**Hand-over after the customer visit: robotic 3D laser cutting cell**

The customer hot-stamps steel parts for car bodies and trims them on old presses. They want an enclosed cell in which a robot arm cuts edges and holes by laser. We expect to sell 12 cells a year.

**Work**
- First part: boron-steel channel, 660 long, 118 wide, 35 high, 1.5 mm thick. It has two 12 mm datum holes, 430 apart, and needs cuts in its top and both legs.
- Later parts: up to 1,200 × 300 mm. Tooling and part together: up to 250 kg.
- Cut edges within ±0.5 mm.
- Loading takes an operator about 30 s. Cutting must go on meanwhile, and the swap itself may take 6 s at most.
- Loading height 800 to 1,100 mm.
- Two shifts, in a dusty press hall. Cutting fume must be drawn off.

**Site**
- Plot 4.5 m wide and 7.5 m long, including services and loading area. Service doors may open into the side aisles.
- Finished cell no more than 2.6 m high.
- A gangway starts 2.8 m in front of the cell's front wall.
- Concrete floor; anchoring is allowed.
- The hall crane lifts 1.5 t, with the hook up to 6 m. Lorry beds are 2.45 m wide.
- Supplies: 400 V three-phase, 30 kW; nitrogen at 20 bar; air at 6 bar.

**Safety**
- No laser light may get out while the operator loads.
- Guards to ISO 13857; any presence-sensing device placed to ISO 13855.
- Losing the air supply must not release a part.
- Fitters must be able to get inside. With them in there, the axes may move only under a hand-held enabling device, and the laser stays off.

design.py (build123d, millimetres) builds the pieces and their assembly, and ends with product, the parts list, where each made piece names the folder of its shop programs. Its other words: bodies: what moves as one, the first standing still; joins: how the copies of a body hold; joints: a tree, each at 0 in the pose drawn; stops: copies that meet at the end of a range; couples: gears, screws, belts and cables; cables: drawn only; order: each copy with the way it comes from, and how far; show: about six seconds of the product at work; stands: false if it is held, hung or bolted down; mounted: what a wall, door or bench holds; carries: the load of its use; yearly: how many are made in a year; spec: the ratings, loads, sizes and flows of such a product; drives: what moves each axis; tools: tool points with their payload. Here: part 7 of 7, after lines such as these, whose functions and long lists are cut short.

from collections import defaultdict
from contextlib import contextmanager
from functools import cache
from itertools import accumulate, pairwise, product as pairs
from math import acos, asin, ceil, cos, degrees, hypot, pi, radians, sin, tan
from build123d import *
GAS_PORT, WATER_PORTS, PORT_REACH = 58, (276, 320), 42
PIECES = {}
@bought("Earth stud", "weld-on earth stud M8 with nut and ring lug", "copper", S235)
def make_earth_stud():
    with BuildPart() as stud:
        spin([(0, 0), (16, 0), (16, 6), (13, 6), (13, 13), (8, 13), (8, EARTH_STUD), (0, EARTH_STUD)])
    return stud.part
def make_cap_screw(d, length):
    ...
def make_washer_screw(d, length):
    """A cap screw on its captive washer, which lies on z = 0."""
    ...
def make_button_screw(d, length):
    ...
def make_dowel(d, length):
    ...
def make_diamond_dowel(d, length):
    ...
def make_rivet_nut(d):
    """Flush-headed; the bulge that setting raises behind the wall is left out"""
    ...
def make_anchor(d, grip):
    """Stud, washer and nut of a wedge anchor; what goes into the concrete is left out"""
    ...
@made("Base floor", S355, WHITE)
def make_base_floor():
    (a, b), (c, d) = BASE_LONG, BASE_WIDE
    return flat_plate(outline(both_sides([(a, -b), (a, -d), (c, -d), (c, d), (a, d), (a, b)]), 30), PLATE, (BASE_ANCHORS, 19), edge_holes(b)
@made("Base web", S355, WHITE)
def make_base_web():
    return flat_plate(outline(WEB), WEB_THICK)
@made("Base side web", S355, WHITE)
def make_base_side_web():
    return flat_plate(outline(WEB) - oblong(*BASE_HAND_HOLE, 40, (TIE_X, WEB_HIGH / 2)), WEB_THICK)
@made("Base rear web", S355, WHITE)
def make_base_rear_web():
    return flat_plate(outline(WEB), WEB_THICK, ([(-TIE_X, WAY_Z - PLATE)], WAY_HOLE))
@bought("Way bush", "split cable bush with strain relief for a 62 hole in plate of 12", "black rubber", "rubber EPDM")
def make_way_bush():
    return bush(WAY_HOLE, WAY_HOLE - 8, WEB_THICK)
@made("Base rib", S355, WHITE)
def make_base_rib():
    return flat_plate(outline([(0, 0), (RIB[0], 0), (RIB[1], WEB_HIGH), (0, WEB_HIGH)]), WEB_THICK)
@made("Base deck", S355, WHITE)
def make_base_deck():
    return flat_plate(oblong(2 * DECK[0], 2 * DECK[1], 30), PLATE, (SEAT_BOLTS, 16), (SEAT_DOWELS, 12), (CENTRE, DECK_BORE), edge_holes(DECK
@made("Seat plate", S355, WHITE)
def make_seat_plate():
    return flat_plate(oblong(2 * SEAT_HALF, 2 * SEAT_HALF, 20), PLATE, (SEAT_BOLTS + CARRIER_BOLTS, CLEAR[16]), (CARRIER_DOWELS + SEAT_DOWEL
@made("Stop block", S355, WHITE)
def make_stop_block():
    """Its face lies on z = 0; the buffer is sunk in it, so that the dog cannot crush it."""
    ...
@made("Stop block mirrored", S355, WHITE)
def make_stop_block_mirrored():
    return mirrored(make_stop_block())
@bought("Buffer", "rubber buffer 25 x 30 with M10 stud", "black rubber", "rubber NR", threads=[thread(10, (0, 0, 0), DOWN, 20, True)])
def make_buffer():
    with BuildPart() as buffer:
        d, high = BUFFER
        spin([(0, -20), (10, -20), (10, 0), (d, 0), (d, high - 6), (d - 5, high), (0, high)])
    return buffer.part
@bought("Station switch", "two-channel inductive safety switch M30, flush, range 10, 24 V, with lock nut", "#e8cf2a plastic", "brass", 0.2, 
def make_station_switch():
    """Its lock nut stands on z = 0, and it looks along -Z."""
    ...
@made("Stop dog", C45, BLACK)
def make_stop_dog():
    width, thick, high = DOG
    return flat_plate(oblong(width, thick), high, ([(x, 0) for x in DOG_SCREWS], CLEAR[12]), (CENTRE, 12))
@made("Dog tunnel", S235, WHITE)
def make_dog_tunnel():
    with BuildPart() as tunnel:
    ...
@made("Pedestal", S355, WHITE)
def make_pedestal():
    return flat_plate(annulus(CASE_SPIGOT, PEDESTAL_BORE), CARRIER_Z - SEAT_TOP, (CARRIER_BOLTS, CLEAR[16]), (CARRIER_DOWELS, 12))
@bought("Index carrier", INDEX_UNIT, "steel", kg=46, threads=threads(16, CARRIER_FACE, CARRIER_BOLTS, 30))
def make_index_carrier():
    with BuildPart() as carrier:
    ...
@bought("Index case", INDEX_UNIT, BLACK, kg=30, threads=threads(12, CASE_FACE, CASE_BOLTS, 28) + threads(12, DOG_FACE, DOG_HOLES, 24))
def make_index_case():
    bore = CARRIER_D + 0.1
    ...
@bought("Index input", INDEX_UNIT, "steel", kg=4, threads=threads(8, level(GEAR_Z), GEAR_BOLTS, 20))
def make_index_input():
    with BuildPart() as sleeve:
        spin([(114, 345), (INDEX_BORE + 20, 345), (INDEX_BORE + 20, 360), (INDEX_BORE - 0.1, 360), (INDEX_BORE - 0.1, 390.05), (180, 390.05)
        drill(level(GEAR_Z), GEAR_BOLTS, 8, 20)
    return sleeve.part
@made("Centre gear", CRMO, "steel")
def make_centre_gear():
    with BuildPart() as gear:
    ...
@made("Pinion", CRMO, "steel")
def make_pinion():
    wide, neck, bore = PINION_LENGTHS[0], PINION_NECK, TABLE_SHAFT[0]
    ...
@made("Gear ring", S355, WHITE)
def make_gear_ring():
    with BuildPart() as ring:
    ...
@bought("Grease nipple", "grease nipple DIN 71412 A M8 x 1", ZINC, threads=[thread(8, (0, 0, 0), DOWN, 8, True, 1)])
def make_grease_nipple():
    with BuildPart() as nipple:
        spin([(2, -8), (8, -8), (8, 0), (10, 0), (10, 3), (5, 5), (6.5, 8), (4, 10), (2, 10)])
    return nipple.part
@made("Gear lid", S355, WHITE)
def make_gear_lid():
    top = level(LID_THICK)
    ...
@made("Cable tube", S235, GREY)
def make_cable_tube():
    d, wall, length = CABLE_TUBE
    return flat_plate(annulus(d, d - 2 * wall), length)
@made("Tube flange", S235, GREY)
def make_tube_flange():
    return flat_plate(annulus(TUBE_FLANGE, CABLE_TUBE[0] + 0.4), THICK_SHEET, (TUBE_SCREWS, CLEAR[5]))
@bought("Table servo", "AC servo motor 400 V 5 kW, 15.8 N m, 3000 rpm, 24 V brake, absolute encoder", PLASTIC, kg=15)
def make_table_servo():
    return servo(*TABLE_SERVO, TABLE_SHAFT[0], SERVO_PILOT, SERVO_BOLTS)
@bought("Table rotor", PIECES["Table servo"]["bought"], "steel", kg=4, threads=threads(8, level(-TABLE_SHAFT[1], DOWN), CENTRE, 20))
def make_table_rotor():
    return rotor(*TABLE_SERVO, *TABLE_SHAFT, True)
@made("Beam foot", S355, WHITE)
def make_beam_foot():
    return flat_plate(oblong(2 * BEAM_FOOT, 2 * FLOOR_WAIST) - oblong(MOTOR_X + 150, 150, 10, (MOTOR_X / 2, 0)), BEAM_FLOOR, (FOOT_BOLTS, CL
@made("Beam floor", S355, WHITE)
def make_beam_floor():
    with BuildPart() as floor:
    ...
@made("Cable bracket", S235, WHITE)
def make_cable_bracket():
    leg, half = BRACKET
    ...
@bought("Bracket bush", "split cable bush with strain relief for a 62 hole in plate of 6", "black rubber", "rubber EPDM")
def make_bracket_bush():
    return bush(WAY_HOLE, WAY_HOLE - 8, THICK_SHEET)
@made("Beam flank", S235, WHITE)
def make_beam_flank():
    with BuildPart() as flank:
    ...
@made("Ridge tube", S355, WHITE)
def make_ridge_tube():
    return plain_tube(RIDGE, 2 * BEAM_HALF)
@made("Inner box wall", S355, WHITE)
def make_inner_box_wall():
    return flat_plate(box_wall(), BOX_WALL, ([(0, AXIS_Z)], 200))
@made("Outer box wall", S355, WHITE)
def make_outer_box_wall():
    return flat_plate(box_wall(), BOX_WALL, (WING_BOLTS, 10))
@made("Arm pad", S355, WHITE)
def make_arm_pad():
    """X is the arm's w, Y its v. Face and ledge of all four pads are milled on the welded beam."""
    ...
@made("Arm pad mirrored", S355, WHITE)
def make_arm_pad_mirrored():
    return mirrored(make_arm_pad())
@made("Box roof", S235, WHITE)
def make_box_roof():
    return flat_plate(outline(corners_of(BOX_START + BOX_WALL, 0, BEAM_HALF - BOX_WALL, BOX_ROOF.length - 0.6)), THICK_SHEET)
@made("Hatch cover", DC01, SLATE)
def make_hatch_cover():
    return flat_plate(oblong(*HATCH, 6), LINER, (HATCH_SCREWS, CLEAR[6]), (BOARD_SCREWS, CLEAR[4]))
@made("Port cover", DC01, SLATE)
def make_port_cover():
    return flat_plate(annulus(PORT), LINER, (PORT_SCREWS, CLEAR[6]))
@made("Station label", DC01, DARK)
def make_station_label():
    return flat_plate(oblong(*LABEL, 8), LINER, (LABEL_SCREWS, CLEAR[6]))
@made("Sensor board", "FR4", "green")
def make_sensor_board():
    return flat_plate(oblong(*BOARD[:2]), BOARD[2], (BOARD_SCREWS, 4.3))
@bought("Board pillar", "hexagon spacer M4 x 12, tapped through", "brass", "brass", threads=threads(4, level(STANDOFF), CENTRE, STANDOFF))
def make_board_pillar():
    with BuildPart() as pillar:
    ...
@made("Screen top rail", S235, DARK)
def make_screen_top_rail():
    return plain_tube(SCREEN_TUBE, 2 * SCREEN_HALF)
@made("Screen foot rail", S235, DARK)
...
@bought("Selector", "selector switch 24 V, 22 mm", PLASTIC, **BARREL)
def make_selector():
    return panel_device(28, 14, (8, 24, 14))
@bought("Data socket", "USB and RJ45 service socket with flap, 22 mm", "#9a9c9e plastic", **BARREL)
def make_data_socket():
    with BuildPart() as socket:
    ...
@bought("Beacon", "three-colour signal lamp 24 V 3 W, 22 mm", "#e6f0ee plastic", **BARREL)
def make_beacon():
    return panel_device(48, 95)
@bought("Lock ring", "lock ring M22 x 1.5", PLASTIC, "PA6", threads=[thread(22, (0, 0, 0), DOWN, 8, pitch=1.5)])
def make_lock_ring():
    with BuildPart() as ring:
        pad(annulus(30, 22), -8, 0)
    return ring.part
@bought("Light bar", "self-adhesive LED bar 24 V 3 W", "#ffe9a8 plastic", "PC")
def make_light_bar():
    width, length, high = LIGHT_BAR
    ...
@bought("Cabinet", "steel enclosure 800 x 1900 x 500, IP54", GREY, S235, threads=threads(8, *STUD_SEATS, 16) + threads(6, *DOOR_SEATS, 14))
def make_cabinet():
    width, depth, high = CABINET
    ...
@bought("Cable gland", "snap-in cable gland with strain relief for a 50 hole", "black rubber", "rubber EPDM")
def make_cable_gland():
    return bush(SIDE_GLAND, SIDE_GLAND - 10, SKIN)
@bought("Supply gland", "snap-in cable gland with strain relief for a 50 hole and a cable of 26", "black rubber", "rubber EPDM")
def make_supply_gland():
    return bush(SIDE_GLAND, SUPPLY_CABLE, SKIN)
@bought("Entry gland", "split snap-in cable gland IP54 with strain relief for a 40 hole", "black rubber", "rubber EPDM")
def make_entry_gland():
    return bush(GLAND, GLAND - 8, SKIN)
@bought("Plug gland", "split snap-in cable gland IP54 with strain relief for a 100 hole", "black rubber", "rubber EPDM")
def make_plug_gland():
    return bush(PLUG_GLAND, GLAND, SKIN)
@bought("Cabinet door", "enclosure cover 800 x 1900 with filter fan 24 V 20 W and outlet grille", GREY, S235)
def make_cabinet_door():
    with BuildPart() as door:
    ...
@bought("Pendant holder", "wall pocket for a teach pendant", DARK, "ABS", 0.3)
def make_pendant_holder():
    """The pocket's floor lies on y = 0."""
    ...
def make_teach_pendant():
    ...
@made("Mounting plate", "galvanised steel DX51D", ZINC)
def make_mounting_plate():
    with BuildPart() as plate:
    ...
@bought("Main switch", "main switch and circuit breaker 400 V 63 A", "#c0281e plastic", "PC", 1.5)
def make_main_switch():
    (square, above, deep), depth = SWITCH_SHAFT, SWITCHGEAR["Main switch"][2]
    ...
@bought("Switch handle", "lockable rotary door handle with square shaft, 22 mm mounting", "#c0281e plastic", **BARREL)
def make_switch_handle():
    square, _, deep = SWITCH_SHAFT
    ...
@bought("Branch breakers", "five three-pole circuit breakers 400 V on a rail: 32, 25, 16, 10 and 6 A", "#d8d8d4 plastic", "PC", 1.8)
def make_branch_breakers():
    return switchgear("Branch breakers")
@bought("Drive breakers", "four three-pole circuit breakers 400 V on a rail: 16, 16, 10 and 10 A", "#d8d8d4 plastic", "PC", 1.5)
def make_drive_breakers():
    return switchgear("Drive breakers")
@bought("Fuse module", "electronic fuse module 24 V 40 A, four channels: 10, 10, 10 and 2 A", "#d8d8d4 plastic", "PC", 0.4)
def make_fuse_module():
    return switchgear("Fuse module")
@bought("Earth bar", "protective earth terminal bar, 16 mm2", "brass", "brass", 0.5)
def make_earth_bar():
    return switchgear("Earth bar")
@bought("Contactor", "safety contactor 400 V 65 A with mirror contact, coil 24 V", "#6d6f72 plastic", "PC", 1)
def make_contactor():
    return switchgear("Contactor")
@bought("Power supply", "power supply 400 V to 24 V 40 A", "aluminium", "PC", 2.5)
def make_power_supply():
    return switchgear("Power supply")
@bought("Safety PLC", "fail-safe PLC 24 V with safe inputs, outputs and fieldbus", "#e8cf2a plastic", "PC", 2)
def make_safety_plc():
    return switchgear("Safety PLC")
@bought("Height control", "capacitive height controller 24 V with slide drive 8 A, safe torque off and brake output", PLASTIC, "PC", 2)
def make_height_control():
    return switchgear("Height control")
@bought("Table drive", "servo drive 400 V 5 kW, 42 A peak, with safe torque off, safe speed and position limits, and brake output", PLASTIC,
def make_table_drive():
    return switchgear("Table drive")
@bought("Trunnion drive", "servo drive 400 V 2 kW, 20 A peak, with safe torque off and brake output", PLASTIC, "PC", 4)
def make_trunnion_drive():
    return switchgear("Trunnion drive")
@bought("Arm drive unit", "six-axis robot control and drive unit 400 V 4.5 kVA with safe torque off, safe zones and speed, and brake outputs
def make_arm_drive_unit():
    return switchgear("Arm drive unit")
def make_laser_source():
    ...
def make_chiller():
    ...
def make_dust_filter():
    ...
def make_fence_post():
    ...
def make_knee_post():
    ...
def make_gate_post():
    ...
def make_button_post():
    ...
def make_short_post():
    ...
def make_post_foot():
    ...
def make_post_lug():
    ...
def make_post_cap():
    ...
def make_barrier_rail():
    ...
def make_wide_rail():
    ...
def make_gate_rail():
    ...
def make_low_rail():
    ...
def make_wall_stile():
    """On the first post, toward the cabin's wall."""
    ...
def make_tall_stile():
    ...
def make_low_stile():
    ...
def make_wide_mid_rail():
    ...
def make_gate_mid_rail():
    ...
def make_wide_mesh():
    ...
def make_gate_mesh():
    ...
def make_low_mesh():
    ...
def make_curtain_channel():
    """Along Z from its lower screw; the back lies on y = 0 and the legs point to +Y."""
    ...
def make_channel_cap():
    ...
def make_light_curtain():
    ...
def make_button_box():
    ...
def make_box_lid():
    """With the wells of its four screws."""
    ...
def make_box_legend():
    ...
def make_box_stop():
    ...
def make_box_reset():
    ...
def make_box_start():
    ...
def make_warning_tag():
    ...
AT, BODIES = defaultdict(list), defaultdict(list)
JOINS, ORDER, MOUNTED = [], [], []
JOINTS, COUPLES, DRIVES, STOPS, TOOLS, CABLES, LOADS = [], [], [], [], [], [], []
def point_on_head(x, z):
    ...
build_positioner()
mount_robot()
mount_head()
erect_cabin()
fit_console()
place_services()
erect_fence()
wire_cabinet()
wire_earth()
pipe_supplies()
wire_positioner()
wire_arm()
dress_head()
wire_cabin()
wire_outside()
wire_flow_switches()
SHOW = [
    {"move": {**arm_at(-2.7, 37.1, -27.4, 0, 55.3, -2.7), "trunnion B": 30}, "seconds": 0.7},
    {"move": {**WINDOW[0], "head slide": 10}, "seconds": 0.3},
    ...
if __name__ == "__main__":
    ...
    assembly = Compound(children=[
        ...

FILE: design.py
        *[at * make_teach_pendant() for at in AT["Teach pendant"]],  # Teach pendant
        *[at * make_dust_filter() for at in AT["Dust filter"]],  # Dust filter
        *[at * make_laser_source() for at in AT["Laser source"]],  # Laser source
        *[at * make_chiller() for at in AT["Chiller"]],  # Chiller
        *[at * make_post_foot() for at in AT["Post foot"]],  # Post foot
        *[at * make_short_post() for at in AT["Short post"]],  # Short post
        *[at * make_post_lug() for at in AT["Post lug"]],  # Post lug
        *[at * make_barrier_rail() for at in AT["Barrier rail"]],  # Barrier rail
        *[at * make_post_cap() for at in AT["Post cap"]],  # Post cap
        *[at * make_low_mesh() for at in AT["Low mesh"]],  # Low mesh
        *[at * make_low_rail() for at in AT["Low rail"]],  # Low rail
        *[at * make_low_stile() for at in AT["Low stile"]],  # Low stile
        *[at * make_fence_post() for at in AT["Fence post"]],  # Fence post
        *[at * make_wall_stile() for at in AT["Wall stile"]],  # Wall stile
        *[at * make_tall_stile() for at in AT["Tall stile"]],  # Tall stile
        *[at * make_wide_mesh() for at in AT["Wide mesh"]],  # Wide mesh
        *[at * make_wide_rail() for at in AT["Wide rail"]],  # Wide rail
        *[at * make_wide_mid_rail() for at in AT["Wide mid rail"]],  # Wide mid rail
        *[at * make_warning_tag() for at in AT["Warning tag"]],  # Warning tag
        *[at * make_knee_post() for at in AT["Knee post"]],  # Knee post
        *[at * make_gate_mesh() for at in AT["Gate mesh"]],  # Gate mesh
        *[at * make_gate_rail() for at in AT["Gate rail"]],  # Gate rail
        *[at * make_gate_mid_rail() for at in AT["Gate mid rail"]],  # Gate mid rail
        *[at * make_button_post() for at in AT["Button post"]],  # Button post
        *[at * make_box_stop() for at in AT["Box stop"]],  # Box stop
        *[at * make_box_reset() for at in AT["Box reset"]],  # Box reset
        *[at * make_box_start() for at in AT["Box start"]],  # Box start
        *[at * make_box_legend() for at in AT["Box legend"]],  # Box legend
        *[at * make_button_box() for at in AT["Button box"]],  # Button box
        *[at * make_box_lid() for at in AT["Box lid"]],  # Box lid
        *[at * make_curtain_channel() for at in AT["Curtain channel"]],  # Curtain channel
        *[at * make_channel_cap() for at in AT["Channel cap"]],  # Channel cap
        *[at * make_light_curtain() for at in AT["Light curtain"]],  # Light curtain
        *[at * make_gate_post() for at in AT["Gate post"]],  # Gate post
        *[at * make_anchor(10, 2) for at in AT["Anchor M10x2"]],  # Anchor M10x2
        *[at * make_anchor(10, 8) for at in AT["Anchor M10x8"]],  # Anchor M10x8
        *[at * make_anchor(12, 4) for at in AT["Anchor M12x4"]],  # Anchor M12x4
        *[at * make_anchor(16, 25) for at in AT["Anchor M16x25"]],  # Anchor M16x25
        *[at * make_button_screw(4, 10) for at in AT["Button screw M4x10"]],  # Button screw M4x10
        *[at * make_button_screw(4, 6) for at in AT["Button screw M4x6"]],  # Button screw M4x6
        *[at * make_button_screw(4, 8) for at in AT["Button screw M4x8"]],  # Button screw M4x8
        *[at * make_button_screw(5, 10) for at in AT["Button screw M5x10"]],  # Button screw M5x10
        *[at * make_button_screw(5, 8) for at in AT["Button screw M5x8"]],  # Button screw M5x8
        *[at * make_button_screw(6, 10) for at in AT["Button screw M6x10"]],  # Button screw M6x10
        *[at * make_button_screw(6, 12) for at in AT["Button screw M6x12"]],  # Button screw M6x12
        *[at * make_button_screw(6, 16) for at in AT["Button screw M6x16"]],  # Button screw M6x16
        *[at * make_button_screw(6, 8) for at in AT["Button screw M6x8"]],  # Button screw M6x8
        *[at * make_button_screw(8, 10) for at in AT["Button screw M8x10"]],  # Button screw M8x10
        *[at * make_cap_screw(10, 20) for at in AT["Cap screw M10x20"]],  # Cap screw M10x20
        *[at * make_cap_screw(10, 50) for at in AT["Cap screw M10x50"]],  # Cap screw M10x50
        *[at * make_cap_screw(12, 100) for at in AT["Cap screw M12x100"]],  # Cap screw M12x100
        *[at * make_cap_screw(12, 180) for at in AT["Cap screw M12x180"]],  # Cap screw M12x180
        *[at * make_cap_screw(12, 35) for at in AT["Cap screw M12x35"]],  # Cap screw M12x35
        *[at * make_cap_screw(12, 65) for at in AT["Cap screw M12x65"]],  # Cap screw M12x65
        *[at * make_cap_screw(16, 120) for at in AT["Cap screw M16x120"]],  # Cap screw M16x120
        *[at * make_cap_screw(16, 45) for at in AT["Cap screw M16x45"]],  # Cap screw M16x45
        *[at * make_cap_screw(16, 50) for at in AT["Cap screw M16x50"]],  # Cap screw M16x50
        *[at * make_cap_screw(20, 50) for at in AT["Cap screw M20x50"]],  # Cap screw M20x50
        *[at * make_cap_screw(5, 16) for at in AT["Cap screw M5x16"]],  # Cap screw M5x16
        *[at * make_cap_screw(6, 12) for at in AT["Cap screw M6x12"]],  # Cap screw M6x12
        *[at * make_cap_screw(6, 16) for at in AT["Cap screw M6x16"]],  # Cap screw M6x16
        *[at * make_cap_screw(6, 20) for at in AT["Cap screw M6x20"]],  # Cap screw M6x20
        *[at * make_cap_screw(6, 25) for at in AT["Cap screw M6x25"]],  # Cap screw M6x25
        *[at * make_cap_screw(6, 55) for at in AT["Cap screw M6x55"]],  # Cap screw M6x55
        *[at * make_cap_screw(8, 16) for at in AT["Cap screw M8x16"]],  # Cap screw M8x16
        *[at * make_cap_screw(8, 25) for at in AT["Cap screw M8x25"]],  # Cap screw M8x25
        *[at * make_cap_screw(8, 30) for at in AT["Cap screw M8x30"]],  # Cap screw M8x30
        *[at * make_cap_screw(8, 35) for at in AT["Cap screw M8x35"]],  # Cap screw M8x35
        *[at * make_cap_screw(8, 40) for at in AT["Cap screw M8x40"]],  # Cap screw M8x40
        *[at * make_cap_screw(8, 55) for at in AT["Cap screw M8x55"]],  # Cap screw M8x55
        *[at * make_cap_screw(8, 65) for at in AT["Cap screw M8x65"]],  # Cap screw M8x65
        *[at * make_diamond_dowel(12, 40) for at in AT["Diamond dowel 12x40"]],  # Diamond dowel 12x40
        *[at * make_diamond_dowel(16, 60) for at in AT["Diamond dowel 16x60"]],  # Diamond dowel 16x60
        *[at * make_diamond_dowel(6, 16) for at in AT["Diamond dowel 6x16"]],  # Diamond dowel 6x16
        *[at * make_diamond_dowel(6, 20) for at in AT["Diamond dowel 6x20"]],  # Diamond dowel 6x20
        *[at * make_dowel(12, 40) for at in AT["Dowel 12x40"]],  # Dowel 12x40
        *[at * make_dowel(16, 60) for at in AT["Dowel 16x60"]],  # Dowel 16x60
        *[at * make_dowel(6, 16) for at in AT["Dowel 6x16"]],  # Dowel 6x16
        *[at * make_dowel(6, 20) for at in AT["Dowel 6x20"]],  # Dowel 6x20
        *[at * make_rivet_nut(5) for at in AT["Rivet nut M5"]],  # Rivet nut M5
        *[at * make_rivet_nut(6) for at in AT["Rivet nut M6"]],  # Rivet nut M6
        *[at * make_rivet_nut(8) for at in AT["Rivet nut M8"]],  # Rivet nut M8
        *[at * make_washer_screw(10, 20) for at in AT["Washer screw M10x20"]],  # Washer screw M10x20
        *[at * make_washer_screw(10, 25) for at in AT["Washer screw M10x25"]],  # Washer screw M10x25
        *[at * make_washer_screw(6, 16) for at in AT["Washer screw M6x16"]],  # Washer screw M6x16
        *[at * make_washer_screw(8, 16) for at in AT["Washer screw M8x16"]],  # Washer screw M8x16
    ])

product = {
    "name": "Robotic 3D laser cutting cell",
    "yearly": 12,
    "pieces": {name: PIECES[name] for name in AT},
    "bodies": {"ground": BODIES["ground"], **BODIES},
    "joins": JOINS,
    "joints": JOINTS,
    "couples": COUPLES,
    "stops": STOPS,
    "drives": DRIVES,
    "tools": TOOLS,
    "cables": CABLES,
    "order": ORDER,
    "show": SHOW,
    "carries": LOADS,
    "stands": False,
    "mounted": MOUNTED,  # anchored to the floor, but for the scrap trays, source, chiller and filter, which only stand on it
    "spec": {"grams": 6_400_000, "volts": 400, "watts": 30_000,
             "flows": [{"of": "nitrogen", "bar": 20, "in": point_on_head(2 - PORT_REACH, GAS_PORT), "out": point_on_head(0, 0.5), "bore": 1.5}]},
}
